Drain-survey contractors and small town drainage departments need to film sewers where a survey van and cable drum cannot get close. They want a cordless inspection crawler set that two people carry to a manhole, lower in, drive along the pipe and recover by rope. It must record video and log distance and slope on board, and give them up without any housing being opened.

Crews work in wet gloves. The camera unit must come off by hand, without tools, and must never go back on with a tilted horizon. Pipes hold silt, grit and standing water, and have stepped joints. Lost machines are found with the crews' 512 Hz surface locators.

The maker is a small precision machining firm with three-axis mills and lathes and two fitters. It has no foundry or moulding shop, and little money for tooling.

| Need | Target or limit |
|---|---|
| Volume | 40 sets a year |
| Pipe bores | 150, 200, 250, 300, 400, 500, 600 and 700 mm |
| Length, ready to run | 700 mm at most |
| Mass of the whole set | 32 kg at most |
| Speed | at least 15 m/min |
| Slope | 15°, in every bore |
| Running time | 3 h of normal survey work per charge |
| Battery voltage | 14.4 V nominal, as in the crews' other tools |
| Sealing | IP68, 5 m of water for 1 h |
| Recovery pull | 1,000 N, straight back |
| Locating signal | 512 Hz |
| Light | at least 450 lm |
| Cost to make | €9,000 a set, for a price near €18,000 |
| Dedicated tooling | €6,000 in all |

---

**From 150 to 700 mm with one camera**

The smallest bore sets the width and the largest sets the camera height, and one chassis cannot serve both. A tractor for 150 mm comes out 127 mm wide. In a 700 mm pipe its camera would ride about 300 mm below the axis.

Three complete machines would cover the range, but the cost aim rules out three cameras and three drives. So the set has one recording head, a four-wheel tractor for 150 mm, a six-wheel tractor for 200 to 400 mm, and an unpowered cradle that carries the six-wheeler in larger pipes.

Bolting 200 mm wheels straight onto the six-wheeler would be simpler. It would cut the pull to 2 × 2.3 / 0.1 = 46 N and leave the head's axis 118 mm above the tread. The cradle's arms put it at 178 mm and halve the speed, which wins back most of the pull.

**What a 15° slope asks of the drives**

The six-wheeler with its head is estimated at 10 kg. On 15° it needs 10 × 9.81 × 0.26 = 25 N, or 0.56 N m a side on 88 mm tyres. In the cradle, at about 20 kg, it needs 51 N, or 2.5 N m a side on 200 mm tyres. Rolling drag and silt come on top.

Each side has a 24 W gearmotor. At 6,000 rpm that is 0.038 N m. Through 43:1 and a 2:1 bevel pair, at about 70% efficiency, it gives 2.3 N m at 70 rpm. The cradle doubles this to about 4.3 N m after losses. The four-wheeler, at 8.3 kg, needs less than the six-wheeler, so every case is covered. On the small wheels, wet grip will give out before torque does.

Bearing load is small beside a 6901's static rating of about 1,460 N. If two wheels carry 10 kg, each takes 49 N at 22 mm from the inner 6901 bearing. With 9 mm between the bearings, the outer one sees 49 × 22 / 9 = 120 N. In a 200 mm pipe the tyres run on their shoulders, and the wall also pushes each wheel inward with about 67 N. Its force then crosses the axle 34 mm inboard of the outer bearing, and the inner one sees 49 × 34 / 9 = 185 N.

**Motors along the hull, gears in one and a chain in the other**

A motor is 100 mm long, and the four-wheeler's room is only 64 to 68 mm wide. The motors therefore lie lengthwise, side by side and head to tail, one driving the front axle and the other the rear. Stock module 1 bevel gears of 16 and 32 teeth turn the corner.

In the six-wheeler there is room beside the motors for spur gears: 42 teeth on each axle, with 66-tooth idlers between. A chain over three axles in line would hardly wrap the middle sprocket. In the four-wheeler an idler would have to pass through the motor, so an ISO 04C chain runs above and below it. Its 76 links leave 0.65 mm of slack for closing, and an acetal shoe takes that up.

**Ten axles, one sealed unit**

All ten tractor axles use the same cartridge: two 6901 bearings, two lip seals, an O-ring and three screws. That makes 400 alike each year. To change a worn one, the cover comes off first, because a clip inside the hull holds its gear. A spacer between the inner rings carries the axle's pressing force past the balls. The axle ends in a 10 mm square, which drives the hub or, with the wheels off, the cradle's socket.

**Keeping the four-wheeler upright**

The head hangs far forward of a light tractor. An 80 × 8 mm stainless bar under the rear of the belly adds 0.7 kg low down and aft. By estimate the rear wheels then carry 19% of 8.3 kg, which resists tipping onto the head with 8.3 × 9.81 × 0.19 × 0.187 = 2.9 N m on the level. Head down on 15°, with the centre of mass as high as the pipe's axis (46 mm above the tyres' contact with the wall), 8.3 × 9.81 × (0.0355 × 0.97 − 0.046 × 0.26) = 1.8 N m is left.

**A head that fits one way, with no wires across**

The head pushes into the nose and turns 20°. Its two lugs are 9 and 12 mm wide, so it enters one way only. A 1 mm ramp on each lug draws it onto the seal, and a 5 mm sprung pin locks it. Electrical contacts here would sit in sewage at every change, so the head has its own 50 Wh pack, recorder and clock. The price is a second pack to charge, and video that is matched to the tractor's log by time.

The lamp takes 14.4 × 0.42 = 6 W, which passes through a silicone pad into the aluminium housing. The lens has its own glass in a black bezel through the lamp's glass, so lamp light cannot reach it sideways.

**Loading the cradle**

The six-wheeler, wheels off, stands by two slotted keels on four deck pins. Four sprung sockets slide out 8 mm onto its outer axles, and latches hold them. Each arm carries gears of 24, 18 and 48 teeth, which halve the speed and keep the direction.

**Materials and processes for 40 sets**

Hulls, covers, the head's housings and the cradle's rails and gear cases are milled or turned from 6061 and anodised. Casting patterns for so many shapes would use up the €6,000, which is kept for the one tyre mould. Stainless hulls and covers would weigh three times the 6 kg estimated in aluminium and take the set past 32 kg. Trays and the head's sled are printed in PA12, without tools. Tail caps are acetal, because metal would shut in the 512 Hz signal.

Bought parts include gearmotors, bevel gears, chains, bearings, seals, glasses, camera, recorder and the large wheels. Each pack has four cells in series, which gives 14.4 V. The tractors' packs lie above the motors; a trailing battery car of even 100 mm would take the 614 mm six-wheeler past 700.

**Leads, assembly and service**

No lead crosses a moving joint. Motor leads rise through a slot in the tray, and the cover's leads have enough slack to lift it and unplug them. A sealed socket on each tractor and on the head charges it and reads out its data.

In the six-wheeler the idlers go in first. Axle units are built on the bench and screwed into the hull, followed by their gears, motors on dowelled brackets, tail, tray, pack, cover, nose and wheels. Each tractor is leak-tested through a valve in its nose. The cradle's arms go onto their rails while the inner sides are free, and the deck slides in last.

**Check against the brief**

- Volume: the shop's hours for 40 sets are still to be worked out.
- Camera change and data: met. The head comes off by hand and locks at one angle only; video and logs are read out through sealed sockets. The grip in wet gloves is to be tried.
- Bores: met. The four-wheeler clears a 150 mm pipe by 6 mm at its studs and hubs, as the six-wheeler's hubs do a 200 mm one. The cradle's tyres need about 405 mm, so a 400 mm pipe falls to the six-wheeler, with its camera 124 mm below the axis.
- Length: met, 614 mm of the 700 with head and tow eye, in or out of the cradle.
- Mass: estimated at 24 to 28 kg, which is under 32; to be weighed.
- Speed: met, against 15 m/min. The small wheels give 19 m/min on the flat and about 17 in the tightest bores, where the tyres run on their shoulders, at a radius of 39 mm. The cradle reaches up to 22.
- Slope: met on torque in all three forms; grip to be tested.
- Running time: to be tested. Three hours allow the six-wheeler 98 / 3 = 33 W on average and the four-wheeler 17 W, against 63 W with both motors at rated load. Long hard pulls will cut it short. The head draws about 10 W, so its 50 Wh last over 4 h.
- Voltage: met, 14.4 V.
- IP68: to be tested on every unit.
- Recovery: met by calculation for both tractors. The tow eye sees about 146 MPa, or 170 with its curvature, below the 205 MPa yield of 304 steel, and the cover's M3 screws share the pull at 100 N each or less in shear. If the head is jammed, the pull also passes through its two lugs, and if the cradle is, through the keels and deck pins; both are to be tested, as is lowering the loaded cradle by the studs.
- 512 Hz: met; range to be tested.
- Light: about 550 lm expected; to be tested.
- Cost and tooling: not costed. The shared head and cartridge, stock bevel gears, bought large wheels and unpowered cradle serve the cost aim; machining from solid and printing serve the tooling limit.

Some weak spots stay open. The four-wheeler's head hangs 12.5 mm below its tyres, so with the head on it is for 150 mm pipe only. Its two drives together can exert 6.2 N m at their peak, against the 1.8 to 2.9 that holds the tail down, so backing hard into an obstacle can dip the head. The motors' 3 A limit must drop in reverse to about 3 × 1.8 / 6.2 = 0.87 A. On the six-wheeler the head clears flat ground by only 3.5 mm. It clears a 400 mm pipe by 17 mm, and the four-wheeler's a 150 mm pipe by 12 mm. Higher steps or silt can stop them; the buyer must say what to expect, and the noses be raised if it is more. There is no brake: shorted motors hold a parked tractor, and it may creep on a slope. The creep at 15° is to be measured, and gearmotors with brakes fitted unless the buyer lets the rope hold it.

design.py (build123d, millimetres) builds the pieces and their assembly, and ends with product, the parts list, where each made piece names the folder of its shop programs. Its other words: bodies: what moves as one, the first standing still; joins: how the copies of a body hold; joints: a tree, each at 0 in the pose drawn; stops: copies that meet at the end of a range; couples: gears, screws, belts and cables; rolls: how it runs on the floor; springs: their two ends; cables: drawn only; order: each copy with the way it comes from, and how far; show: about six seconds of the product at work; along: threaded on before the wire is fixed; yearly: how many are made in a year; spec: the ratings, loads, sizes and flows of such a product; drives: what moves each axis; tools: tool points with their payload. Part 1 of 4:

FILE: design.py
"""Cordless sewer inspection crawler set: a six-wheel tractor with its recording head, a four-wheel tractor, and a large-wheel cradle."""

import math
from collections import defaultdict
from contextlib import contextmanager
from types import SimpleNamespace

from build123d import *


# ---------------------------------------------------------------- sizes: fasteners and seals
PITCH = {3: 0.5, 4: 0.7, 5: 0.8, 8: 1.25}
CLEARANCE = {3: 3.4, 4: 4.5, 5: 5.5}
COUNTERBORE = {3: 6, 4: 7.5, 5: 9.5}
FINE_PITCH = 1
CORD, GROOVE_W, GROOVE_D = 2, 2.7, 1.5  # seal cord and its groove
THIN_CORD, THIN_GROOVE_W, THIN_GROOVE_D = 1.5, 2, 1.15
O_RINGS = {"Cartridge O-ring": (25.5, THIN_CORD), "Boss O-ring": (31, CORD), "Port O-ring": (20, THIN_CORD), "Coupling O-ring": (27.5, THIN_CORD),
           "Socket O-ring": (19, THIN_CORD), "End cap O-ring": (23, THIN_CORD), "Neck O-ring": (44, CORD), "Six tail O-ring": (102, CORD),
           "Four tail O-ring": (77, CORD), "Head O-ring": (100, CORD), "Glass O-ring": (90, 3)}  # bore and cord
TIGHT, EASY, JOURNAL = 0.01, 0.02, 0.008  # a bearing's seat is M7, or H7 where its outer ring slides in; its journal is k5
SLIP = 0.05  # comes off every spigot that is pushed in by hand
SLOT_PLAY, SLOT_RUN = 0.04, 1  # a second dowel's slot is so much wider and longer than the dowel
KEY_W, KEY_L, KEY_SUNK, KEY_ROOM = 4, 8, 2.5, 1.8  # DIN 6885 A key
KEY, MOTOR_KEY = (KEY_W, KEY_L, KEY_SUNK, KEY_ROOM), (2, 10, 1.2, 1)
SLEEVE_D, SLEEVE_L, SLEEVE_FLANGE, SLEEVE_HOLE, SLEEVE_WELL = 4.8, 5, (8, 1), 5, 8.5  # carries an M3 screw's clamp through plastic
BOARD_T = 1.6
SQUEEZE = 0.1  # of a thin flat seal or pad
BUTTON_SEAL, VALVE_SEAL, VALVE_SEAL_GAP = (12, 17, 0.6), (8, 12, 1), 0.8  # bore, outside, thickness
GLUE_GAP = 0.2  # round a laser-cut pane
VALVE_M, RELIEF_THREAD = 8, 6.5  # test and relief valves
JACK_M, JACK_HOLE, JACK_THREAD, JACK_L, JACK_NUT_T = 10, 10.2, 9.5, 12, 3  # the sealed socket for charging and USB
JACK_SEAL, JACK_SEAL_GAP = (10, 14, 0.8), 0.65

# ---------------------------------------------------------------- sizes: wheel and axle (z runs outward from the hull's side)
TYRE_R, TYRE_IN, TYRE_OUT, TYRE_SHOULDER = 44, 2, 18, 12.5
TREAD_COUNT, TREAD_W, TREAD_D, TREAD_FOOT, TREAD_SHORT = 16, 2.2, 2, 34, 8.5
HUB_R, HUB_IN, HUB_FACE = 24, 4, 17.5
HUB_RIB, RIB_NOTCHES, RIB_NOTCH_W = (28, 8, 13), 12, 5  # radius, from, to; its notches drive the rubber
HUB_PIN_R = 18
WASHER_R, WASHER_SEAT, WASHER_T = 9.5, 16, 3.5
SQUARE, SQUARE_RELIEF, SQUARE_ROOT = 10, 3, 9
AXLE_R, LAND_R = 6, 7.5
CARTRIDGE_R, CARTRIDGE_IN, CARTRIDGE_OUT = 14, -15, 8.5
CARTRIDGE_FLANGE_R, CARTRIDGE_FLANGE_T, CARTRIDGE_SCREW_R = 22, 3, 18
CARTRIDGE_SCREWS = (90, 210, 330)
AXLE_BEARING, AXLE_SEAL = (12, 24, 6), (15, 24, 4)  # bore, outside, width
CARTRIDGE_RIB_R, CARTRIDGE_RIB_W = 10.5, -CARTRIDGE_IN - 2 * AXLE_BEARING[2]  # between the two bearings
SHIM_T, GEAR_HUB_L, SPACER_L, BEVEL_L = 0.5, 10, 8, 11  # the stack on an axle
GEAR_AT = CARTRIDGE_IN - SHIM_T
SPACER_AT = GEAR_AT - GEAR_HUB_L
BEVEL_AT = SPACER_AT - SPACER_L
CLIP_T, CLIP_R, END_PLAY = 1.1, 4.5, 0.1  # DIN 6799 size 9

# ---------------------------------------------------------------- sizes: drive train
BACKLASH = 0.08
SPUR_MODULE, AXLE_TEETH, IDLER_TEETH, SPUR_W = 1, 42, 66, 6
PINION_TEETH, BEVEL_TEETH, BEVEL_FACE, BEVEL_BACK, PINION_BACK, PINION_KEY = 16, 32, 5, 16, 27, 21  # module 1, from the apex
PINION_BEARING, MOTOR_SHAFT_R = (12, 18, 4), 3
CHAIN_PITCH, CHAIN_LINKS, ROLLER_D, LINK_R, SPROCKET_TEETH, SPROCKET_W = 6.35, 76, 3.3, 2.9, 17, 2.8  # ISO 04C
SPROCKET_R = CHAIN_PITCH / 2 / math.sin(math.pi / SPROCKET_TEETH)
MOTOR_Y, MOTOR_FACE, MOTOR_R, MOTOR_L, MOTOR_PILOT, MOTOR_SCREW = 15.5, 35, 15, 100, 16, 8.5
PAD_Z, STOP_LEDGE, TRAY_Z = 26, 1.5, 60
FOOT_X, FOOT_T, FOOT_Y = 19.5, 5, (0, 30)
FOOT_SCREWS, FOOT_DOWEL = [(24.5, 15), (24.5, 25)], (24, 5)
TRAY_SCREWS = [(32, 16.5), (32, 25.5)]
SHOE_X, SHOE_L, SHOE_Y, SHOE_Z, SHELF = (FOOT_X + MOTOR_FACE) / 2, 15, (30.2, 38.2, 46), (14, 25), (38, 8)  # the chain shoe, and its shelf on the bracket
SHOE_PIN, SHOE_JACK, SHOE_PIN_D, SHOE_JACK_L = (23.5, 34.2), (31, 34.2), 4, 25
POST_Y, POST_T, POST_FOOT_T, POST_SCREW, POST_DOWEL = 41, 10, 7, (13, 6.5), (4.5, 6.5)
BUSH, PIN_PRESS_D = (8, 11, 10.8), 7  # bore, outside, length

# ---------------------------------------------------------------- sizes: the two tractors (x toward the tail, z from the ground)
SIX_PITCH = 105
FOUR_BASE = 187
CHAIN_SLACK = (CHAIN_LINKS - SPROCKET_TEETH) * CHAIN_PITCH - 2 * FOUR_BASE  # lets the chain be closed; the shoe then takes it up
SHOE_LIFT = math.sqrt(2 * CHAIN_SLACK * SHOE_X * (FOUR_BASE - SHOE_X) / FOUR_BASE)
IDLER_RISE = math.sqrt((SPUR_MODULE * (AXLE_TEETH + IDLER_TEETH) / 2) ** 2 - (SIX_PITCH / 2) ** 2)
SIX = SimpleNamespace(
    name="Six", place=Location(), axles=(-SIX_PITCH, 0, SIX_PITCH),
    front=-159, rear=170, half=65, belly=15, deck=97, ledge=105, top=128, corners=(20, 16), shoulder=20,
    lid_screws=[(9.5 + 57.5 * k, y) for k in range(-2, 3) for y in (-61, 61)] + [(-149.5, 26.5), (-149.5, -26.5), (163, 36), (163, -36)],
    nose_z=62, stud=(-137, 90), port_x=108, window=(-107.5, -14.5), window_turn=180, buttons=(-108, 24), buttons_turn=0,
    step_x=154, tow=(164, 124), tail_z=62, tail_r=69, tail_flat=57, neck=7, cap_l=26,
    floor=19, room=(-142, 154, 54, 13),  # floor; from, to, half width and corner of the hull's room
    lid_room=(-135, 149, 50), roof=123.5, panel_end=-84, board_x=-80, slot_x=-11, straps=(43, 113),
    pack="Large battery pack", pack_way=(7, 0, 92), sonde_way=[(146, 0, 58), (146, 27, 58), (146, 27, 88)],  # corners of the leads
    loops={"start": [(-117.5, 36, 105), (-45, 36, 105), (-45, 22, 100)], "power": [(-35, 24, 108), (-35, -17, 99)], "charge": [(-100, 0, 106)],
           "panel": [(-45, -14.5, 111), (-45, 10, 112)]})  # slack, to lift the cover and unplug it
FOUR = SimpleNamespace(
    name="Four", place=Location((49, -251, 0), (0, 0, 1.7)), axles=(-FOUR_BASE / 2, FOUR_BASE / 2),
    front=-134, rear=134, half=44, belly=12, deck=78, ledge=82, top=105, corners=(1, 1), shoulder=17,
    lid_screws=[(64.5 * k - 0.5, y) for k in range(-2, 3) for y in (-41, 41)],
    nose_z=46, stud=(-143.5, 89), port_x=-99, window=(-46.5, 0), window_turn=0, buttons=(-4.5, 0), buttons_turn=-90,
    step_x=120, tow=(127, 95), tail_z=50, tail_r=58, tail_flat=44.5, neck=5, cap_l=11,
    floor=16, room=(-122, 122, 32, 8),
    lid_room=(-122, 116, 30), roof=102.8, panel_end=16, board_x=-65, slot_x=12, straps=(72,),
    pack="Battery pack", pack_way=(37, 0, 87), sonde_way=[(115, 0, 50), (115, 0, 73), (115, 26, 73), (80, 26, 85)],  # corners of the leads
    loops={"start": [(29, 9.5, 84), (29, 21, 82), (-48, 21.5, 82)], "power": [(29, -9.5, 84), (29, -21, 82)],
           "charge": [(-99, -21, 83), (-117, -21, 83), (-117, 21, 83), (-92, 21, 83), (-92, 8, 83)],
           "panel": [(-86, 0, 83.5), (-86, -12, 83.5), (-30, -12, 83), (-30, 12, 83)]})  # slack, to lift the cover and unplug it
SIDE_RECESS, FRONT_RECESS = (-117.5, 131.5, 55.5), (-140, 36)  # six-wheel cover: from, to, wall; wall, half width
FOUR_HOOD_HALF = 37.5
FOUR_WAIST = (64, 34)  # between the axles the four-wheel hull's walls are thinner: half length, half width
FOUR_HOLLOW, FOUR_PORT_BOSS_R = (-121, -59, 99.5), 13.5  # the four-wheel cover is hollowed to keep its weight low: from, to, ceiling
BALLAST_X, BALLAST_W, BALLAST_T = (-10, 137), 80, 8  # flat bar under the four-wheeler's belly
BALLAST_SCREWS = [(x, s * y) for x, y in ((62, 9), (128, 26)) for s in (-1, 1)]  # blind, into the rear pad and the rear wall
PANEL_T, PANEL_RECESS = 13, 2.5
BUTTON_PITCH, BUTTON_WELL_W, BUTTON_WELL_D, BUTTON_M = 19, 21, 7, 12
WINDOW, GUIDE, GUIDE_X, PANE_T = (18, 32, 4), (5, 11, 1.6), 15.5, 3  # length, width, corner
PORT_WELL_R, PORT_R, PORT_T = 15.5, 12.5, 3
PORT_M, PORT_THREAD_END, PORT_FLOOR = 20, 8.5, 11.5
TOW_W, TOW_T, TOW_EYE_X, TOW_EYE_D, TOW_EDGE, TOW_PITCH = 46, 3, 70.5, 28, 6, 15
STUD_L, STUD_HEAD_T, STUD_KEY, PORT_KEY = 9.5, 3.5, (4, 2.2), (5, 3.5)  # key sockets: across flats, depth
STUD_PILOT_D, STUD_PILOT_L, STUD_END, STUD_CORNER = 7, 3.5, 9.5, 20  # a stud's pilot and thread; the corner of the room behind it
KEEL_Z, KEEL_W, KEEL_HALF, KEEL_SLOT = 6, 10, 29, 6.4  # two keels seat the six-wheeler on the cradle's pins
END_BORE = 20  # locates nose and tail in the hull
NOSE_SCREWS = [(x, y) for x in (-24, 24) for y in (-22, 22)]
TAIL_SCREWS = [(x, y) for x in (-12.5, 12.5) for y in (-12.5, 12.5)]
NECK_R, NECK_SEAL_R, COLLAR_FLOOR, COLLAR_END, SONDE_SCREW = 27, 23, 10, 19, 21
VENT_L, VENT_W, VENT_D = 28, 7, 1.5  # a channel under the transmitter opens the hull to the relief valve
TAIL_FLOOR, TAIL_VALVE, TAIL_CAP_SCREWS = 5.5, (0, -25), 6

# ---------------------------------------------------------------- sizes: nose (z runs forward from the flange's back, y is up)
FLANGE_R, FLANGE_FLAT, FLANGE_T, PLATE_T = 49, 44, 20, 8
MOUTH_R, PILOT_R, LIP_T, TRACK_W = 33, 26, 3, 4
TRACK_R, TRACK_FLOOR = 37.5, FLANGE_T - LIP_T - TRACK_W  # the bayonet's track behind the lip
FLANGE_SCREW_R, FLANGE_SCREWS, KEY_SLOTS, KEY_SLOT_D = 42, (30, 120, 210, 300), (162, 342), 2
TWIST, STOP_R, STOP_D, STOP_L = 20, 35.2, 4, 16  # the stop pins' sizes
UPPER_LUG_W, LOWER_LUG_W = 9, 12  # unlike, so that the head goes on one way only
RAMP_L, RAMP_DROP, RAMP_W, RAMP_Y = 4.5, 1, 4, 32.4  # on each lug's leading edge: the twist draws the head onto its seal
ENTRY = 90 - TWIST
STOP_TURNS = [math.degrees(math.asin((wide + STOP_D) / 2 / STOP_R)) for wide in (UPPER_LUG_W, LOWER_LUG_W)]
STOPS = (ENTRY - STOP_TURNS[0], 270 + STOP_TURNS[1])  # the upper lug meets one as it enters, the lower lug the other as it locks
PLUNGER_Z, PLUNGER_STROKE, PLUNGER_PIN = 7.5, 5, 5
PLUNGER_THREAD, LOCK_HOLE = 8, 5.4
BOSS_R, BOSS_SEAT = 20, 8
BOSS_COLLAR, BOSS_SEAL_R, VALVE_Z, VALVE_THREAD = (23, 3), 16.5, -4, 9
BLUE_RING = (27, 5)
EAR_X, EAR_OUT, EAR_T, EAR_LOW, EAR_TOP, EAR_BEVEL = 27.5, 41, 6.5, 37, 56.5, 6
KNOB_RELIEF, HOOD_SCREWS, HOOD_SUNK = 3.3, [(-23, 51.5), (23, 51.5)], 5.5

# ---------------------------------------------------------------- sizes: head (same z as the nose)
HEAD_R, HEAD_BACK, BARREL_BACK, BARREL_FRONT, LAMP_FRONT, HEAD_FRONT = 58.5, 30, 38, 152, 179, 189
HEAD_BORE_R, SPIGOT_BORE_R, SPIGOT_L, SPIGOT_GROOVE = 51.5, 47.5, 7, 2  # sealed spigots
TIES, TIE_R, FRONT_TIE_SUNK, REAR_TIE_SUNK, HEAD_DOWEL = 8, 54.5, 4, 3.3, 292.5  # screws and a dowel hold and clock the head's parts
NOTCH_W, NOTCH_D = 4, 2
FLUTE_R, FLUTE_D, LONG_FLUTES, END_FLUTES = 4, 0.6, (10, 170), (21.5, 158.5)
CHORD_Y, CHORD_BACK, CHORD_FRONT, BORE_CORNER = 44, 50, 122, 9  # the barrel's wall is thick under its controls
HEAD_BUTTON_Z, HEAD_BUTTON_PITCH, HEAD_WELL_L, HEAD_WELL_Y, HEAD_SCOOP = 65, 17.5, 22.5, 49, 4.5
HEAD_WINDOW, HEAD_WINDOW_Z, HEAD_PANE_Y, HEAD_GUIDE, HEAD_GUIDE_X = (17, 24, 4), 97, 54.3, (5, 5, 1.6), 4.5
COUPLING_FACE, COUPLING_R, COUPLING_T, COUPLING_SCREW_R, COUPLING_PILOT_R, HEAD_JACK_Z = 12.45, 48, 4, 43, 15, 15
HEAD_VALVE_R, VALVE_NOTCH = 42, 17  # the relief valve, at the bottom of the locked head
LAMP_WALL, LAMP_ROOM_R, LAMP_BOARD_R, LAMP_HOLE_R, LAMP_SCREW_R, LAMP_SCREWS = 169, 43.8, 43, 16, 22, (90, 210, 330)
LAMP_HOLLOW, REAR_HOLLOW = (49.5, 154), (19, 35, 33.5)  # lighten the overhanging head: radius and start; radii and floor
REAR_WEB, LAMP_WALL_T, LAMP_PAD_T = BARREL_BACK + 1, 5, 0.5
LAMP_BOARD_Z = LAMP_WALL + LAMP_PAD_T - SQUEEZE
GLASS_R, GLASS_T, GLASS_SEAT, GLASS_POCKET_R, GLASS_GROOVE = 50, 5, 180.5, 50.25, (45, 49, 2.2)  # the groove's radii and depth
GASKET_R, GLASS_GASKET_T, GASKET_GAP = (45.5, 50.1), 1.5, 1.3  # cushions the glass
GLASS_LIP = GLASS_SEAT + GLASS_T + GASKET_GAP
BEZEL_R, BEZEL_FLAT, BEZEL_SKIRT_R, GLASS_HOLE_R = 24.5, 23, 19.5, 20  # the lens's own port, through the middle of the lamp's glass
BEZEL_M, BEZEL_PITCH, BEZEL_RELIEF, BEZEL_GAP, BEZEL_LIP = 36, 0.75, 1.2, 1.2, HEAD_FRONT - 1  # its thread; a gasket as squeezed; its lip
BEZEL_FOOT, TUBE_FLANGE_T = GLASS_SEAT - BEZEL_GAP, 1.5
LENS_GLASS_R, LENS_GLASS_T, LENS_GASKET, LENS_GASKET_GAP = 17, 3, (29, 34.6, 1), 0.8  # the gasket's bore, outside and thickness
LENS_GLASS_Z = BEZEL_LIP - LENS_GASKET_GAP - LENS_GLASS_T
TUBE_FACE = LENS_GLASS_Z - LENS_GASKET_GAP
BEZEL_THREAD_END = TUBE_FACE + 0.5
HOOD_R, LENS_GAP, LENS_BOOT = 11, 1, (20.4, 26, 4)  # the boot's bore, outside and thickness
SLED_SCREW_R, SLED_LUGS, SLED_LUG_R, SLED_LUG_T = 47, (190, 225, 315, 350), 4.5, 8  # four lugs and the thick wall carry the sled's rim
SLED_SEAT_R, SLED_T, SHELF_Y, HEAD_PANEL_Y = 50.5, SLEEVE_L, -9, 39.5
PACK_PLAY, PACK_WALL_T, PACK_WALLS, PACK_STOP = 0.4, 3, (14, 30), 24  # the depth of the pack's side walls, behind and in front, and of its end wall
CAMERA_L, CAMERA_SCREW, RECORDER_Y, RECORDER_SCREW, RECORDER_Z = 34, 14, -34, 19, 131
CAMERA_Z = LENS_GLASS_Z - LENS_GAP - CAMERA_L

# ---------------------------------------------------------------- sizes: electrics
PACK = (70, 37, 37)
MAT_T = 0.5
STRAP_W, STRAP_T, TRAY_T, TRAY_HALF, STANDOFF = 12, 1, 3, 22, 5
MAIN_BOARD, MAIN_HOLES = (112, 44), [(x, y) for x in (-52, 38) for y in (-18, 18)]
MAIN_SOCKETS = {"near motor": (50, -10), "far motor": (50, 10), "pack": (16, 0), "sonde": (16, 17), "start": (5, 17), "power": (3, -17), "panel": (-8, 8),
                "charge": (-47, 8)}
PLUG_H, SIDE_PLUG_H = 7, 3  # where a lead leaves an upright socket, and one that lies on the board
PANEL_BOARD, PANEL_HOLES, PANEL_SOCKET, PANEL_LEDS = (-10, 20, 23), [(5, -19), (5, 19)], (-6, 0), 3
HEAD_BOARD, HEAD_BOARD_Z, HEAD_HOLES = (60, 60), 87, [(x, y) for x in (-26, 26) for y in (-26, 26)]
HEAD_SOCKETS = {"pack": (-14, 25), "charge": (-2, 25), "buttons": (12, 25), "lamp": (-14, -25), "recorder": (-2, -25), "panel": (13, -25)}
LAMP_SOCKET = (0, -26)

# ---------------------------------------------------------------- sizes: cradle (an arm's z runs outward from the base, y from wheel to coupling)
CRADLE_PLACE = Location((91, 436, 0), (0, 0, -5.4))
BIG_R, BIG_W, BIG_RIM_R, BIG_BORE_R, BIG_X = 100, 50, 59, 10, 135
BIG_MID, BIG_HUB, BIG_RIB_PITCH = 72.5, (47, 88.5), 2.5
ARM_MODULE, INPUT_TEETH, MIDDLE_TEETH, OUTPUT_TEETH = 1.25, 24, 18, 48
MIDDLE_Y = ARM_MODULE * (OUTPUT_TEETH + MIDDLE_TEETH) / 2
ARM_L = MIDDLE_Y + ARM_MODULE * (MIDDLE_TEETH + INPUT_TEETH) / 2
ARM_LEAN = math.degrees(math.asin((BIG_X - SIX_PITCH) / ARM_L))
ARM_HEAD_R, ARM_WAIST, ARM_FOOT_R, ARM_STEPS, ARM_RELIEF, ARM_RELIEF_L = 32.5, 30.5, 38, (22, 48), 3, 11
CASE_T, ARM_T = 26, 42
CASE_FLOOR, ARM_GEAR_Z, ARM_GEAR_W = 15, 16.5, 8
LID_Z = CASE_T
END_FLOAT, SEAL_LAND_R = 0.3, 12.45  # of an arm's shafts; their seals' lands lie under the journals
BIG_BEARING, SMALL_BEARING, ARM_SEAL = (25, 37, 7), (17, 26, 5), (25, 42, 6)
INPUT_LAND, OUTPUT_LAND = (-1.5, CASE_FLOOR - BIG_BEARING[2] - 0.5), (LID_Z + BIG_BEARING[2] + 0.5, BIG_HUB[0])  # from, to
LID_LUG, LID_LUG_R = (0, -38.5), 4
LID_SCREWS = [(-33.5, 18), (33.5, 18), LID_LUG]
CAP_SCREWS = [(x, ARM_L + y) for x in (-18, 18) for y in (-18, 18)]
ARM_SCREWS = [(x, y) for x in (-24, 24) for y in (-7, 7)]
LID_DOWEL, ARM_DOWEL, LID_HOLLOW = (0, ARM_L + 27.5), 6, (23, 32, 39)
CLOCK_DOWEL, CLOCK_HOLES = 4, [(-19, -15), (19, -15)]  # a second dowel sets an arm's lean
LID_SLOT_DEPTH, CLOCK_SLOT_DEPTH = 5, 6
CAP_R, CAP_T, CAP_TOP, CAP_PILOT_R, CAP_HOLLOW = 29, 2, 4.5, 11.5, 19
CAP_PILOT_L = 2.5  # the latch's pin passes under the pilot
SOCKET_R, SOCKET_TIP, SOCKET_DEPTH, SOCKET_BACK, SOCKET_TRAVEL, SLEEVE_TIP = 11, -10, 7.5, 3.5, 8, INPUT_LAND[0]
SOCKET_PLAY, SOCKET_MOUTH, SOCKET_GLAND = 0.3, 11.9, 1.3  # play and lead-in let four sockets find four axles; the O-ring's room
STEM_AF, SPRING_SEAT, INPUT_END = 10, 20, LID_Z + SMALL_BEARING[2] + 0.4
SPRING_WIRE, SPRING_D, SPRING_COILS, SPRING_FREE = 1.4, 18, 2.5, 24
STOP_WASHER = (5.5, 18, 2)  # bore, outside, thickness
LATCH_Z = INPUT_END + (STOP_WASHER[2] + SOCKET_TRAVEL) / 2  # the latch's pin lies behind the stop washer of a socket that is out, and before that of one that is in
LATCH_TIP_R, LATCH_THREAD = 6, 14
DISC_R, DISC_T = 29, 4
DISC_HUB_L, DISC_PIN_D, DISC_PIN_R, DISC_PINS = 8, 4, 23, (30, 150, 270)
OUTPUT_KEY_Z, DISC_ROOT, SHAFT_HOLLOW = (ARM_GEAR_Z + LID_Z - SHIM_T) / 2, BIG_HUB[1] - DISC_HUB_L, (12, 46)
BASE_X, BASE_Y, BASE_Z, RAIL_Y, WEB_X, WEB_Z, WEB_WINDOW = 167, 84, (89, 113), 40, 73, (100.5, 107), (74, 70, 28)
DECK_X, DECK_T, DECK_CORNER, DECK_SLOT, DECK_NOTCH = 160, 3, 25, (170, 74, 34), (76, 66)
DECK_SCREWS = [(x, y) for x in (-64, 64) for y in (-67, 67)]
DECK_PIN_D, DECK_PIN_L, DECK_PIN_X = 6, 9, 131
PIN_STEM_M, PIN_STEM_L, PIN_RUN_OUT, PIN_HOLE, PIN_KEY = 4, 9.5, 1.5, 4.1, (2, 2)  # a deck pin's stem, its hole and its key socket
DECK_PINS = [(x, y) for x in (-DECK_PIN_X, DECK_PIN_X) for y in (-19, 19)]
IN_CRADLE = BIG_R + ARM_L * math.cos(math.radians(ARM_LEAN)) - TYRE_R  # how far the cradle raises the six-wheeler
KEEL_FLOOR = BASE_Z[1] + DECK_T + DECK_PIN_L - IN_CRADLE
DECK_HOLES = [(x, y) for x in (-110, 110) for y in (-15, 15)]
RAIL_X, RAIL_WALL, RAIL_ROOF, ARM_GRIP = 93, 4, 109, 11  # the rails' hollows, and the wall that carries an arm
WING_X, WING_PLAY, WEB_SCREWS = 82, 0.2, [(x, y) for x in (-50, 50) for y in (48, 72)]  # the base reaches under the rails


# ---------------------------------------------------------------- shapes that many pieces share
def polar(r, angle):
    return r * math.cos(math.radians(angle)), r * math.sin(math.radians(angle))


def section(*corners):
    """A half section to revolve about z, from (r, z) corners; a third number chamfers that corner."""
    points = []
    for k, corner in enumerate(corners):
        here = Vector(corner[0], 0, corner[1])
        if len(corner) == 2:
            points.append(here)
        else:
            points += [here + (Vector(n[0], 0, n[1]) - here).normalized() * corner[2] for n in (corners[k - 1], corners[(k + 1) % len(corners)])]
    return Face(Wire.make_polygon(points))


def turned(*corners):
    return Solid.revolve(section(*corners), 360, Axis.Z)


def tap_hole(m, grip, spare=2):
    """A blind tapped hole for a screw that goes in by grip; tap and drill each go spare pitches further. Mouth at the origin, like all the holes below."""
    thread, core = grip + spare * PITCH[m], (m - PITCH[m]) / 2
    depth = thread + spare * PITCH[m]
    return turned((0, 0), (m / 2, 0), (m / 2, -thread), (core, -thread), (core, -depth), (0, -depth - core * math.tan(math.radians(20))))


def plain_hole(d, depth):
    return turned((0, 0), (d / 2, 0), (d / 2, -depth), (0, -depth))


def drilled_hole(d, depth):
    return turned((0, 0), (d / 2, 0), (d / 2, -depth), (0, -depth - d / 2 * math.tan(math.radians(20))))


def dowel_hole(d, depth):
    """Reamed to depth, with the drill's point below."""
    core = d / 2 - 0.1
    return turned((0, 0), (d / 2, 0), (d / 2, -depth), (core, -depth), (core, -depth - 1), (0, -depth - 1 - core * math.tan(math.radians(20))))


def dowel_slots(d, spots, z):
    """Each points at the origin, in line with the first dowel: it holds the angle, and leaves the distance between the dowels free."""
    with BuildSketch(above(z)) as sketch:
        for x, y in spots:
            with Locations((x, y)):
                SlotOverall(d + SLOT_RUN, d + SLOT_PLAY, rotation=math.degrees(math.atan2(y, x)))
    return sketch.sketch


def seat(d, depth, lead=0.5):
    """A bore with a lead-in chamfer."""
    return turned((0, 0), (d / 2 + lead, 0), (d / 2, -lead), (d / 2, -depth), (0, -depth))


def counterbore(m, sunk, depth):
    return turned((0, 0), (COUNTERBORE[m] / 2, 0), (COUNTERBORE[m] / 2, -sunk), (CLEARANCE[m] / 2, -sunk), (CLEARANCE[m] / 2, -depth), (0, -depth))


def countersink(m, depth):
    """For an ISO 10642 head."""
    head, r = 1.12 * m, CLEARANCE[m] / 2
    return turned((0, 0), (head, 0), (r, r - head), (r, -depth), (0, -depth))


def stud_hole():
    """The seat of a lifting stud's pilot, and the thread behind it."""
    return plain_hole(STUD_PILOT_D, STUD_PILOT_L).fuse(Pos(0, 0, -STUD_PILOT_L) * tap_hole(5, STUD_END - STUD_PILOT_L, spare=1.6))


def cut(tool, plane, spots=((0, 0),)):
    """Takes the tool out of the piece being built, at each spot of the plane."""
    add([plane.location * Pos(*spot) * tool for spot in spots], mode=Mode.SUBTRACT)


def above(z):
    return Plane.XY.offset(z)


def below(z):
    """Looks up at z; x and y keep their signs when spots are mirrored in x."""
    return Plane(origin=(0, 0, z), x_dir=(-1, 0, 0), z_dir=(0, 0, -1))


def mirrored(spots):
    return [(-x, y) for x, y in spots]


def slab(x0, x1, y0, y1, z, radius=0):
    with BuildSketch(above(z)) as sketch:
        with Locations(((x0 + x1) / 2, (y0 + y1) / 2)):
            RectangleRounded(abs(x1 - x0), abs(y1 - y0), radius) if radius else Rectangle(abs(x1 - x0), abs(y1 - y0))
    return sketch.sketch


def flatted_disc(radius, flat_y, z, flat_x=None):
    with BuildSketch(above(z)) as sketch:
        Circle(radius)
        Rectangle(2 * (flat_x or radius + 1), 2 * flat_y, mode=Mode.INTERSECT)
    return sketch.sketch


def ring_groove(radius, z):
    with BuildSketch(above(z)) as sketch:
        Circle(radius + GROOVE_W / 2)
        Circle(radius - GROOVE_W / 2, mode=Mode.SUBTRACT)
    return sketch.sketch


def square_socket(z, across=SQUARE):
    """Takes an axle's square; its corners are drilled out."""
    with BuildSketch(above(z)) as sketch:
        Rectangle(across, across)
        with GridLocations(across - 1, across - 1, 2, 2):
            Circle(SQUARE_RELIEF / 2)
    return sketch.sketch


def round_square(z):
    """What is milled away to leave a driving square."""
    with BuildSketch(above(z)) as sketch:
        Circle(2 * SQUARE)
        Rectangle(SQUARE - SLIP, SQUARE - SLIP, mode=Mode.SUBTRACT)
    return sketch.sketch


def key_seat(shaft_r, z, key=KEY):
    wide, long, sunk, _ = key
    with BuildSketch(Plane(origin=(0, shaft_r - sunk, z), x_dir=(0, 0, 1), z_dir=(0, 1, 0))) as sketch:
        SlotOverall(long, wide)
    return sketch.sketch


def keyway(bore_r, z, key=KEY):
    wide, _, _, room = key
    return slab(-wide / 2, wide / 2, 0, bore_r + room, z)


def hexagon(across, z):
    with BuildSketch(above(z)) as sketch:
        RegularPolygon(across / 2, 6, major_radius=False)
    return sketch.sketch


def half_tooth(module, teeth, radius, backlash):
    """Half the angle that a 20 degree involute tooth takes up at that radius, in degrees."""
    pitch_r, alpha = module * teeth / 2, math.radians(20)
    here = math.acos(min(1, pitch_r * math.cos(alpha) / radius))
    return math.degrees((math.pi * module / 2 - backlash) / (2 * pitch_r) + math.tan(alpha) - alpha - math.tan(here) + here)


def tooth_gaps(module, teeth, z):
    """What the hob takes from a spur gear's blank; a tooth stands on +x."""
    pitch_r = module * teeth / 2
    root, tip = pitch_r - 1.25 * module, pitch_r + 1.2 * module
    start = max(pitch_r * math.cos(math.radians(20)), root + 0.3 * module)
    half = lambda r: 180 / teeth - half_tooth(module, teeth, r, BACKLASH)
    flank = [(r, half(r)) for r in (start, (start + tip) / 2, tip)]
    foot = half(start) - math.degrees(0.15 * module / root)
    with BuildSketch(above(z)) as gap:
        with BuildLine():
            for side in (-1, 1):
                ThreePointArc(*[polar(r, side * a) for r, a in flank])
            Polyline(polar(start, -half(start)), polar(root, -foot), polar(root, foot), polar(start, half(start)))
            Line(polar(tip, -half(tip)), polar(tip, half(tip)))
        make_face()
    return Sketch([gap.sketch.faces()[0].rotate(Axis.Z, (k + 0.5) * 360 / teeth) for k in range(teeth)])


# ---------------------------------------------------------------- wheel and axle
def hub_rib():
    rib_r, rib_from, _ = HUB_RIB
    with BuildSketch(above(rib_from)) as sketch:
        Circle(rib_r)
        Circle(HUB_R, mode=Mode.SUBTRACT)
        with PolarLocations(rib_r + 0.5, RIB_NOTCHES):
            SlotOverall(2 * (rib_r - HUB_R), RIB_NOTCH_W, mode=Mode.SUBTRACT)
    return sketch.sketch


def make_hub():
    shield = CARTRIDGE_R + 1  # overlaps the cartridge as a grit shield
    with BuildPart() as hub:
        revolve(section((SQUARE / 2 - 1, SQUARE_ROOT), (shield, SQUARE_ROOT), (shield, HUB_IN, 0.5), (HUB_R, HUB_IN), (HUB_R, HUB_FACE), (WASHER_R + 1.5, HUB_FACE, 0.4),
                        (WASHER_R + 1.5, WASHER_SEAT), (SQUARE / 2 - 1, WASHER_SEAT)), Axis.Z)
        extrude(hub_rib(), HUB_RIB[2] - HUB_RIB[1])
        extrude(square_socket(SQUARE_ROOT), WASHER_SEAT - SQUARE_ROOT, mode=Mode.SUBTRACT)
        cut(plain_hole(3, 2), above(HUB_FACE), [polar(HUB_PIN_R, a) for a in (90, 210, 330)])
    return hub.part


def tyre_section(inset=0):
    centre = (TYRE_R - TYRE_SHOULDER, TYRE_OUT - TYRE_SHOULDER)
    with BuildSketch(Plane.XZ) as sketch:
        with BuildLine():
            arc = CenterArc(centre, TYRE_SHOULDER - inset, 0, 90)
            Polyline(arc @ 1, (HUB_R, TYRE_OUT - inset), (HUB_R, TYRE_IN - inset), (TYRE_R - inset, TYRE_IN - inset), arc @ 0)
        make_face()
    return sketch.sketch


def make_tyre():
    with BuildPart() as tyre:
        revolve(tyre_section(), Axis.Z)
        extrude(hub_rib(), HUB_RIB[2] - HUB_RIB[1], mode=Mode.SUBTRACT)
        for start, turn in ((TYRE_IN - 1, 0.5), (TREAD_SHORT, 0)):  # grooves across the tread, and short ones between them
            outline = section((TREAD_FOOT, start), (TYRE_R + 1, start), (TYRE_R + 1, TYRE_OUT + 1), (TREAD_FOOT, TYRE_OUT + 1)) - tyre_section(TREAD_D)
            groove = Solid.extrude(Pos(0, -TREAD_W / 2) * outline.faces()[0], (0, TREAD_W, 0))
            add([groove.rotate(Axis.Z, (k + turn) * 360 / TREAD_COUNT) for k in range(TREAD_COUNT)], mode=Mode.SUBTRACT)
    return tyre.part


def make_hub_washer():
    with BuildPart() as washer:
        revolve(section((0, 0), (WASHER_R, 0), (WASHER_R, WASHER_T, 0.8), (0, WASHER_T)), Axis.Z)
        cut(countersink(5, WASHER_T), above(WASHER_T))
    return washer.part


def make_cartridge():
    bore, wide, body = (AXLE_BEARING[1] - TIGHT) / 2, AXLE_BEARING[2], CARTRIDGE_R - SLIP / 2
    rib, seal_at = CARTRIDGE_RIB_R, CARTRIDGE_IN / 2
    with BuildPart() as cartridge:
        revolve(section((bore, CARTRIDGE_IN, 0.4), (body, CARTRIDGE_IN, 0.6), (body, seal_at - THIN_GROOVE_W / 2), (CARTRIDGE_R - THIN_GROOVE_D, seal_at - THIN_GROOVE_W / 2),
                        (CARTRIDGE_R - THIN_GROOVE_D, seal_at + THIN_GROOVE_W / 2), (body, seal_at + THIN_GROOVE_W / 2), (body, 0), (CARTRIDGE_FLANGE_R, 0),
                        (CARTRIDGE_FLANGE_R, CARTRIDGE_FLANGE_T, 0.4), (CARTRIDGE_R - 0.2, CARTRIDGE_FLANGE_T), (CARTRIDGE_R - 0.2, CARTRIDGE_OUT, 0.4), (bore, CARTRIDGE_OUT, 0.5),
                        (bore, -wide), (rib, -wide), (rib, CARTRIDGE_IN + wide), (bore, CARTRIDGE_IN + wide)), Axis.Z)
        cut(countersink(3, CARTRIDGE_FLANGE_T), above(CARTRIDGE_FLANGE_T), [polar(CARTRIDGE_SCREW_R, a) for a in CARTRIDGE_SCREWS])
    return cartridge.part


def make_bearing_spacer():
    """As long as the cartridge's rib, between the inner rings: the axle's pressing force goes through it, not through the balls. Its rim centres it in the rib until the axle is in."""
    bore, hub, rim, step = AXLE_R + 0.1, 7.7, CARTRIDGE_RIB_R - 0.25, 0.5
    with BuildPart() as spacer:
        revolve(section((bore, 0, 0.2), (hub, 0), (hub, step), (rim, step), (rim, CARTRIDGE_RIB_W - step), (hub, CARTRIDGE_RIB_W - step), (hub, CARTRIDGE_RIB_W),
                        (bore, CARTRIDGE_RIB_W, 0.2)), Axis.Z)
    return spacer.part


def clip_at(driven):
    return (BEVEL_AT - BEVEL_L if driven else SPACER_AT) - END_PLAY


def key_places(driven):
    return [GEAR_AT - GEAR_HUB_L / 2] + [BEVEL_AT - BEVEL_L / 2] * driven


def axle(driven):
    clip, tip, corner = clip_at(driven), WASHER_SEAT - 0.2, 6.6
    groove_end, slip, journal = clip - CLIP_T - 0.05, AXLE_R - 0.015, AXLE_R + JOURNAL / 2
    with BuildPart() as part:
        revolve(section((0, groove_end - 2), (slip, groove_end - 2, 0.5), (slip, groove_end), (CLIP_R, groove_end), (CLIP_R, clip), (slip, clip),
                        (slip, GEAR_AT), (journal, CARTRIDGE_IN), (journal, 0), (LAND_R, 0), (LAND_R, SQUARE_ROOT, 0.4), (corner, SQUARE_ROOT), (corner, tip, 1), (0, tip)), Axis.Z)
        extrude(round_square(SQUARE_ROOT), tip, mode=Mode.SUBTRACT)
        for z in key_places(driven):
            extrude(key_seat(AXLE_R, z), KEY_W, mode=Mode.SUBTRACT)
        cut(tap_hole(5, 8.5), above(tip))
    return part.part


def make_axle():
    return axle(False)


def make_drive_axle():
    return axle(True)


def flat_ring(bore, outside, thick):
    with BuildPart() as part:
        with BuildSketch():
            Circle(outside / 2)
            Circle(bore / 2, mode=Mode.SUBTRACT)
        extrude(amount=thick)
    return part.part


def make_axle_shim():  # bears on the bearing's inner ring only
    return flat_ring(2 * AXLE_R + 0.3, 15.5, SHIM_T)


def make_axle_spacer():
    with BuildPart() as spacer:
        revolve(section((AXLE_R + 0.1, 0, 0.3), (9, 0, 0.3), (9, SPACER_L, 0.3), (AXLE_R + 0.1, SPACER_L, 0.3)), Axis.Z)
    return spacer.part


# ---------------------------------------------------------------- drive train, packed with grease
def gear_blank(bore_r, hub_r, tip_r, wide, long):
    """Teeth from z = 0 to wide, and a hub on to long."""
    return section((bore_r, 0, 0.3), (tip_r, 0), (tip_r, wide), (hub_r, wide), (hub_r, long, 0.4), (bore_r, long, 0.3))


def make_axle_gear():
    with BuildPart() as gear:
        revolve(gear_blank(AXLE_R, 11, SPUR_MODULE * (AXLE_TEETH / 2 + 1), SPUR_W, GEAR_HUB_L), Axis.Z)
        extrude(tooth_gaps(SPUR_MODULE, AXLE_TEETH, 0), SPUR_W, mode=Mode.SUBTRACT)
        extrude(keyway(AXLE_R, 0), GEAR_HUB_L, mode=Mode.SUBTRACT)
    return gear.part


def make_idler_gear():
    tip = SPUR_MODULE * (IDLER_TEETH / 2 + 1)
    with BuildPart() as gear:
        revolve(section((BUSH[1] / 2, 0, 0.3), (tip, 0), (tip, SPUR_W), (BUSH[1] / 2, SPUR_W, 0.3)), Axis.Z)
        extrude(tooth_gaps(SPUR_MODULE, IDLER_TEETH, 0), SPUR_W, mode=Mode.SUBTRACT)
        cut(plain_hole(16, SPUR_W), above(SPUR_W), [polar(19, 60 * k) for k in range(6)])
    return gear.part


def make_gear_bush():
    bore, outside, long = BUSH[0] / 2 + 0.035, BUSH[1] / 2 + 0.015, BUSH[2]  # pressed in, its bore closes by 0.025
    with BuildPart() as bush:
        revolve(section((bore, 0, 0.3), (outside, 0, 0.3), (outside, long, 0.3), (bore, long, 0.3)), Axis.Z)
    return bush.part


def make_idler_pin():
    press, run, head = PIN_PRESS_D / 2 + 0.01, BUSH[0] / 2, BUSH[2] + 0.2
    with BuildPart() as pin:
        revolve(section((0, 0.5 - POST_T), (press, 0.5 - POST_T, 0.5), (press, 0), (run, 0), (run, head), (6, head), (6, head + 1.3, 0.3), (0, head + 1.3)), Axis.Z)
    return pin.part


def make_idler_post():
    """Stands on z = 0; the idler runs against its face y = 0."""
    pin_z, (screw_x, screw_y) = TYRE_R + IDLER_RISE - PAD_Z, POST_SCREW
    with BuildPart() as post:
        with BuildSketch(Plane.XZ) as outline:
            Rectangle(2 * screw_x + 10, POST_FOOT_T, align=(Align.CENTER, Align.MIN))
            Rectangle(13, pin_z, align=(Align.CENTER, Align.MIN))
            with Locations((0, pin_z)):
                Circle(6.5)
            fillet([v for v in outline.vertices() if abs(v.Y - POST_FOOT_T) < 0.01 and abs(v.X) < screw_x], 3.2)
        extrude(amount=-POST_T)
        cut(seat(PIN_PRESS_D, POST_T, 0.2), Plane.XZ, [(0, pin_z)])
        cut(plain_hole(CLEARANCE[3], POST_FOOT_T), above(POST_FOOT_T), [(-screw_x, screw_y), (screw_x, screw_y)])
        cut(dowel_hole(3, 5.5), below(0), [(-POST_DOWEL[0], POST_DOWEL[1]), POST_DOWEL])
    return post.part


def make_sprocket():
    tip, seat_r = SPROCKET_R + 1.5, ROLLER_D / 2 + 0.05
    with BuildPart() as sprocket:
        revolve(gear_blank(AXLE_R, 10, tip, SPROCKET_W, GEAR_HUB_L), Axis.Z)
        with BuildSketch(mode=Mode.PRIVATE) as gap:
            with BuildLine():
                arc = CenterArc((0, SPROCKET_R), seat_r, 210, 120)
                Polyline(arc @ 1, arc @ 1 + (arc % 1) * 3, arc @ 0 - (arc % 0) * 3, arc @ 0)
            make_face()
        extrude(Sketch([gap.sketch.faces()[0].rotate(Axis.Z, k * 360 / SPROCKET_TEETH) for k in range(SPROCKET_TEETH)]), SPROCKET_W, mode=Mode.SUBTRACT)
        extrude(keyway(AXLE_R, 0), GEAR_HUB_L, mode=Mode.SUBTRACT)
    return sprocket.part

def make_motor_bracket():
    """Carries the gearmotor and the pinion's own bearing. The origin lies on the hull's pad, under the bevels' apex; x runs along the motor, y toward the hull's middle."""
    high, axis_z, long, (foot_from, foot_to), (shelf_y, shelf_z) = TRAY_Z - PAD_Z, TYRE_R - PAD_Z, MOTOR_FACE - FOOT_X, FOOT_Y, SHELF
    back, front = Plane.YZ.offset(MOTOR_FACE), Plane(origin=(FOOT_X, 0, axis_z), z_dir=(-1, 0, 0))
    nose = [(3 - MOTOR_R, axis_z + 11), (-MOTOR_R, axis_z + 6), (-MOTOR_R, axis_z - 6), (3 - MOTOR_R, axis_z - 11)]  # reaches between the chain's runs
    with BuildPart() as bracket:
        with BuildSketch(back):
            Polygon((foot_from, 0), (shelf_y, 0), (shelf_y, shelf_z), (foot_to, shelf_z), (foot_to, high), (foot_from, high), *nose, align=None)
        extrude(amount=-long)
        cut(seat(MOTOR_PILOT, long), back, [(0, axis_z)])
        cut(seat(PINION_BEARING[1] - TIGHT, PINION_BEARING[2], 0.3), front)
        cut(plain_hole(CLEARANCE[3], long), back, [(y, axis_z + z) for y in (-MOTOR_SCREW, MOTOR_SCREW) for z in (-MOTOR_SCREW, MOTOR_SCREW)])
        cut(counterbore(4, high - FOOT_T, high), above(high), FOOT_SCREWS)
        cut(tap_hole(3, 5), above(high), TRAY_SCREWS)
        cut(plain_hole(SHOE_PIN_D, shelf_z), above(shelf_z), [SHOE_PIN])
        with BuildSketch():  # slides onto the dowel that places it along the axle
            with Locations((FOOT_X, FOOT_DOWEL[1])):
                SlotCenterToCenter(2 * (FOOT_DOWEL[0] + 0.5 - FOOT_X), 3 + SLIP)
        extrude(amount=3.5, mode=Mode.SUBTRACT)
    return bracket.part


def make_chain_shoe():
    """Lifts the other side's chain; it slides on a dowel, and a set screw jacks it up by 7 more as the chain wears. Placed like the bracket that it stands on."""
    (inner, step, outer), (bottom, top), crown_r = SHOE_Y, SHOE_Z, SPROCKET_R - LINK_R
    crown_z = TYRE_R - PAD_Z + SHOE_LIFT
    with BuildPart() as shoe:
        with BuildSketch(Plane.XZ.offset(-outer)):
            with Locations((SHOE_X, crown_z)):
                Circle(crown_r)
            with Locations((SHOE_X, bottom)):
                Rectangle(SHOE_L, 2 * crown_r, align=(Align.CENTER, Align.MIN), mode=Mode.INTERSECT)
        extrude(amount=outer - inner)
        extrude(slab(0, 2 * SHOE_X, inner, step, top), crown_r, mode=Mode.SUBTRACT)
        cut(plain_hole(SHOE_PIN_D + 0.1, top - bottom), above(top), [SHOE_PIN])
        cut(plain_hole(4, top - bottom), above(top), [SHOE_JACK])
    return shoe.part


# ---------------------------------------------------------------- hulls and covers
def side_plane(t, x, z=TYRE_R, far=False):
    """On the hull's side, z outward and y up."""
    return Plane(origin=(x, t.half if far else -t.half, z), x_dir=(-1 if far else 1, 0, 0), z_dir=(0, 1 if far else -1, 0))


def stud_plane(t, far):
    """On the six-wheeler's side, or on an ear of the four-wheeler's nose plate."""
    return side_plane(t, *t.stud, far).offset(0 if t is SIX else EAR_OUT - t.half)


def nose_plane(t, ahead=0):
    return Plane(origin=(t.front - ahead, 0, t.nose_z), x_dir=(0, -1, 0), z_dir=(-1, 0, 0))


def tail_plane(t):
    return Plane(origin=(t.rear, 0, t.tail_z), x_dir=(0, 1, 0), z_dir=(1, 0, 0))


def plan(t, z):
    with BuildSketch(above(z)) as sketch:
        with Locations(((t.front + t.rear) / 2, 0)):
            Rectangle(t.rear - t.front, 2 * t.half)
        for end, radius in zip((0, -1), t.corners):
            fillet(sketch.vertices().group_by(Axis.X)[end], radius)
    return sketch.sketch


def seal_line(t):
    """From, to, half width and corner of the cover seal's centre line."""
    start, end, half, corner = t.room
    return start - 3, end + 3, (half if t is SIX else FOUR_WAIST[1]) + 3, corner + 3


def hull_room(t):
    start, end, half, corner = t.room
    x, y = FOUR_WAIST
    upper = [(end, half), *[(x + 6, half), (x, y), (-x, y), (-x - 6, half)] * (t is FOUR), (start, half)]
    with BuildSketch(above(t.floor)) as sketch:
        Polygon(*upper, *[(a, -b) for a, b in upper[::-1]], align=None)
        fillet([v for v in sketch.vertices() if v.X > start + 1], corner)
        fillet(sketch.vertices().group_by(Axis.X)[0], STUD_CORNER if t is SIX else corner)
    return sketch.sketch


def keel(x):
    """Ramped fore and aft. Its slot rests on two of the cradle's pins, with the axles level with the sockets, and lets the tractor slide sideways."""
    ramp = SIX.belly - KEEL_Z
    half = [(KEEL_W / 2 + ramp, SIX.belly), (KEEL_W / 2, KEEL_Z), (KEEL_SLOT / 2 + 0.5, KEEL_Z), (KEEL_SLOT / 2, KEEL_Z + 0.5), (KEEL_SLOT / 2, KEEL_FLOOR)]
    with BuildSketch(Plane.XZ) as sketch:
        Polygon(*[(x - a, z) for a, z in half], *[(x + a, z) for a, z in half[::-1]], align=None)
    return sketch.sketch


def hull(t):
    axle_x = t.axles[0]
    with BuildPart() as part:
        extrude(plan(t, t.belly), t.deck - t.belly)
        extrude(hull_room(t), t.deck, mode=Mode.SUBTRACT)
        start, end, half, corner = seal_line(t)
        outer, inner = [slab(start - w, end + w, -half - w, half + w, t.deck, corner + w) for w in (GROOVE_W / 2, -GROOVE_W / 2)]
        extrude(outer - inner, -GROOVE_D, mode=Mode.SUBTRACT)
        cut(tap_hole(3, 6), above(t.deck), t.lid_screws)
        for s in (1, -1):  # pads for brackets and posts, with the ledge and the dowels that set the gears' mesh
            near, far = [s * (y - MOTOR_Y) for y in FOOT_Y]
            ledge = (s * (axle_x + FOOT_X - 2), s * (axle_x + FOOT_X))
            if t is SIX:
                reach = POST_Y - POST_SCREW[1] + 3
                extrude(slab(ledge[0], s * (axle_x / 2 + POST_SCREW[0] + 6), -reach, reach, t.floor), PAD_Z - t.floor)
                cut(tap_hole(3, 5), above(PAD_Z), [(s * axle_x / 2 + x, y * (POST_Y - POST_SCREW[1])) for x in (-POST_SCREW[0], POST_SCREW[0]) for y in (-1, 1)])
                cut(dowel_hole(3, 5), above(PAD_Z), [(s * axle_x / 2 + x, y * (POST_Y - POST_DOWEL[1])) for x in (-POST_DOWEL[0], POST_DOWEL[0]) for y in (-1, 1)])
                extrude(keel(s * DECK_PIN_X), KEEL_HALF, both=True)
            else:
                extrude(slab(ledge[0], s * (axle_x + MOTOR_FACE + 2), near, far, t.floor), PAD_Z - t.floor)
            extrude(slab(*ledge, near, far, PAD_Z), STOP_LEDGE)
            cut(tap_hole(4, 5), above(PAD_Z), [(s * (axle_x + x), s * (y - MOTOR_Y)) for x, y in FOOT_SCREWS])
            cut(dowel_hole(3, 7), above(PAD_Z), [(s * (axle_x + FOOT_DOWEL[0]), s * (FOOT_DOWEL[1] - MOTOR_Y))])
        for far in (False, True):
            for x in t.axles:
                cut(seat(2 * CARTRIDGE_R, t.half - t.room[2], 0.8), side_plane(t, x, far=far))
                cut(tap_hole(3, 5), side_plane(t, x, far=far), [polar(CARTRIDGE_SCREW_R, a) for a in CARTRIDGE_SCREWS])
            if t is SIX:
                cut(stud_hole(), stud_plane(t, far))
        for plane, wall, screws in ((nose_plane(t), t.room[0] - t.front, NOSE_SCREWS), (tail_plane(t), t.rear - t.room[1], TAIL_SCREWS)):
            cut(seat(END_BORE, wall, 0.8), plane)
            cut(tap_hole(4, 6), plane, screws)
        extrude(nose_plane(t).location * ring_groove(BOSS_SEAL_R, 0), -GROOVE_D, mode=Mode.SUBTRACT)
        if t is FOUR:
            cut(tap_hole(4, 8), below(t.belly), mirrored(BALLAST_SCREWS))
    return part.part


def make_six_hull():
    return hull(SIX)


def make_four_hull():
    return hull(FOUR)


def make_ballast():
    """Low and aft: it keeps the four-wheeler's centre of mass under the pipe's axis, and its rear wheels loaded against the head. z = 0 lies on the belly; its front is a ramp."""
    front, rear = BALLAST_X
    with BuildPart() as ballast:
        with BuildSketch(Plane.XZ):
            Polygon((front, 0), (front + BALLAST_T, -BALLAST_T), (rear, -BALLAST_T), (rear, 0), align=None)
        extrude(amount=BALLAST_W / 2, both=True)
        cut(countersink(4, BALLAST_T), below(-BALLAST_T), mirrored(BALLAST_SCREWS))
    return ballast.part


def panel_place(t):
    """The middle of the window, on the cover's top; x points to the indicator."""
    return Location((*t.window, t.top), (0, 0, t.window_turn))


def button_places(t):
    """The floor of the well: the blue start button, then the black power button."""
    return [Location((*t.buttons, t.top - BUTTON_WELL_D), (0, 0, t.buttons_turn)) * Pos(x, 0) for x in (-BUTTON_PITCH / 2, BUTTON_PITCH / 2)]


def pane(size, x=0, z=0, more=0):
    long, wide, corner = size[0] / 2 + more, size[1] / 2 + more, size[2] + more
    return slab(x - long, x + long, -wide, wide, z, corner)


def cut_controls(t):
    """The same in both covers: window, indicator, button well, charge port, and the screw holes."""
    panel, pad = panel_place(t), t.top - PANEL_T
    extrude(panel * pane(WINDOW), -PANE_T, mode=Mode.SUBTRACT)
    extrude(panel * pane(WINDOW, more=-1.5), -PANEL_T, mode=Mode.SUBTRACT)
    extrude(panel * pane(GUIDE, GUIDE_X), -PANE_T, mode=Mode.SUBTRACT)
    cut(plain_hole(3, PANEL_T), Plane(panel), [(GUIDE_X, -PANEL_LEDS), (GUIDE_X, PANEL_LEDS)])
    extrude(panel * slab(PANEL_BOARD[0] + 1, PANEL_BOARD[1] + 1, -15.5, 15.5, -PANEL_T, 3.5), PANEL_RECESS, mode=Mode.SUBTRACT)  # room for the panel board's parts
    cut(tap_hole(3, 4.5), Plane(panel * below(-PANEL_T).location), mirrored(PANEL_HOLES))
    well = Location((*t.buttons, t.top), (0, 0, t.buttons_turn)) * pane((BUTTON_PITCH + BUTTON_WELL_W, BUTTON_WELL_W, BUTTON_WELL_W / 2 - 0.5))
    extrude(well, -BUTTON_WELL_D, mode=Mode.SUBTRACT)
    for place in button_places(t):
        cut(plain_hole(BUTTON_M, PANEL_T - BUTTON_WELL_D), Plane(place))
    seal_r, seal_z, core = PORT_M / 2 + 1.8, -PORT_T - THIN_GROOVE_D, (PORT_M - FINE_PITCH) / 2
    port = turned((0, 0), (PORT_WELL_R, 0), (PORT_WELL_R, -PORT_T), (seal_r, -PORT_T), (seal_r, seal_z), (PORT_M / 2, seal_z), (PORT_M / 2, 2 * FINE_PITCH - PORT_FLOOR),
                  (core, 2 * FINE_PITCH - PORT_FLOOR), (core, -PORT_FLOOR), (JACK_HOLE / 2, -PORT_FLOOR), (JACK_HOLE / 2, pad - t.top), (0, pad - t.top))
    cut(port, above(t.top), [(t.port_x, 0)])
    cut(plain_hole(CLEARANCE[3], t.ledge - t.deck), above(t.ledge), t.lid_screws)
    cut(tap_hole(4, 7), above(t.tow[1]), [(t.tow[0], k * TOW_PITCH) for k in (-1, 0, 1)])


def make_six_cover():
    t = SIX
    (start, end, wall), (front_wall, front_half), (room_from, room_to, room_half) = SIDE_RECESS, FRONT_RECESS, t.lid_room
    with BuildPart() as cover:
        extrude(slab(t.front, t.step_x, -t.half, t.half, t.deck - t.shoulder), t.top - t.deck + t.shoulder)
        fillet([e for e in cover.edges() if e.center().X < t.step_x - 1 and e.center().Z > t.deck - 10], t.shoulder)
        split(bisect_by=above(t.deck))
        extrude(plan(t, t.deck), t.ledge - t.deck)
        extrude(slab(t.step_x, t.rear, -TOW_W / 2, TOW_W / 2, t.ledge), t.tow[1] - t.ledge)
        foot = [e for e in cover.edges().filter_by(Axis.Z) if abs(e.center().X - t.step_x) < 0.01 and abs(abs(e.center().Y) - TOW_W / 2) < 0.01]
        fillet(foot, 4.5)
        for s in (-1, 1):
            extrude(slab(start, end, s * wall, s * (wall + 20), t.ledge, 4.5), t.top, mode=Mode.SUBTRACT)
        extrude(slab(t.front - 10, front_wall, -front_half, front_half, t.ledge, 4.5), t.top, mode=Mode.SUBTRACT)
        extrude(slab(room_from, room_to, -room_half, room_half, t.deck, 9), t.top - PANEL_T - t.deck, mode=Mode.SUBTRACT)
        extrude(slab(t.panel_end, room_to, -room_half, room_half, t.deck, 9), t.roof - t.deck, mode=Mode.SUBTRACT)
        with BuildSketch(above(t.top - PANEL_T)):
            with Locations((t.port_x, 0)):
                Circle(PORT_WELL_R + 3)
        extrude(amount=t.roof - t.top + PANEL_T)
        cut_controls(t)
    return cover.part


def make_four_cover():
    t = FOUR
    room_from, room_to, room_half = t.lid_room
    with BuildPart() as cover:
        extrude(slab(t.front, t.rear, -FOUR_HOOD_HALF, FOUR_HOOD_HALF, t.deck), t.top - t.deck)
        fillet(cover.edges().filter_by(Axis.X).group_by(Axis.Z)[-1], t.shoulder)
        extrude(plan(t, t.deck), t.ledge - t.deck)
        extrude(slab(t.step_x, t.rear, -t.half, t.half, t.tow[1]), t.top, mode=Mode.SUBTRACT)
        extrude(slab(room_from, room_to, -room_half, room_half, t.deck, 7), t.top - PANEL_T - t.deck, mode=Mode.SUBTRACT)
        with BuildSketch(above(t.top - PANEL_T)):  # hollows before and behind the controls
            for start, end in (FOUR_HOLLOW[:2], (t.panel_end, room_to)):
                with Locations(((start + end) / 2, 0)):
                    RectangleRounded(end - start, 2 * room_half, 7)
            with Locations((t.port_x, 0)):
                Circle(FOUR_PORT_BOSS_R, mode=Mode.SUBTRACT)
        extrude(amount=FOUR_HOLLOW[2] - t.top + PANEL_T, mode=Mode.SUBTRACT)
        extrude(slab(t.panel_end, room_to, -TRAY_HALF - 1, TRAY_HALF + 1, t.deck, 7), t.roof - t.deck, mode=Mode.SUBTRACT)  # room for the pack
        cut_controls(t)
        cut(tap_hole(4, 7.5), nose_plane(t), HOOD_SCREWS)
    return cover.part


def make_window():
    with BuildPart() as window:
        extrude(pane(WINDOW, more=-GLUE_GAP), PANE_T)
    return window.part


def make_light_guide():
    with BuildPart() as guide:
        extrude(pane(GUIDE, more=-GLUE_GAP), PANE_T)
    return guide.part


def hex_recess(across, depth):
    """A broached socket for a key, with the drilled room below it."""
    r = across / 2
    pilot = turned((0, 0), (r, 0), (r, -depth - 0.3), (0, -depth - 0.3 - r * math.tan(math.radians(20))))
    return pilot.fuse(Solid.extrude(hexagon(across, 0).faces()[0], (0, 0, -depth)))


def make_port_cap():
    """z = 0 is the face under its head."""
    end, neck = PORT_T - PORT_THREAD_END, PORT_M / 2 - 0.9
    with BuildPart() as cap:
        revolve(section((0, end), (PORT_M / 2, end, 0.6), (PORT_M / 2, -2), (neck, -2), (neck, 0), (PORT_R, 0), (PORT_R, PORT_T, 0.3), (0, PORT_T)), Axis.Z)
        cut(hex_recess(*PORT_KEY), above(PORT_T))
    return cap.part


def make_tow_plate():
    """The origin lies under its middle screw."""
    with BuildPart() as plate:
        with BuildSketch() as outline:
            with Locations((-TOW_EDGE, 0)):
                Rectangle(TOW_EYE_X + TOW_EDGE, TOW_W, align=(Align.MIN, Align.CENTER))
            fillet(outline.vertices().group_by(Axis.X)[0], 1)
            with Locations((TOW_EYE_X, 0)):
                Circle(TOW_W / 2)
                Circle(TOW_EYE_D / 2, mode=Mode.SUBTRACT)
            with GridLocations(0, TOW_PITCH, 1, 3):
                Circle(CLEARANCE[4] / 2, mode=Mode.SUBTRACT)
        extrude(amount=TOW_T)
    return plate.part


def make_lifting_stud():
    pilot, neck = (STUD_PILOT_D - SLIP) / 2, -STUD_PILOT_L - 1.6  # the pilot takes the bending off the thread's neck
    with BuildPart() as stud:
        revolve(section((0, -STUD_END), (2.5, -STUD_END, 0.5), (2.5, neck), (1.95, neck), (1.95, -STUD_PILOT_L), (pilot, -STUD_PILOT_L, 0.2), (pilot, 0), (3.25, 1), (3.25, STUD_L),
                        (6, STUD_L, 0.3), (6, STUD_L + STUD_HEAD_T, 1.5), (0, STUD_L + STUD_HEAD_T)), Axis.Z)
        cut(hex_recess(*STUD_KEY), above(STUD_L + STUD_HEAD_T))
    return stud.part
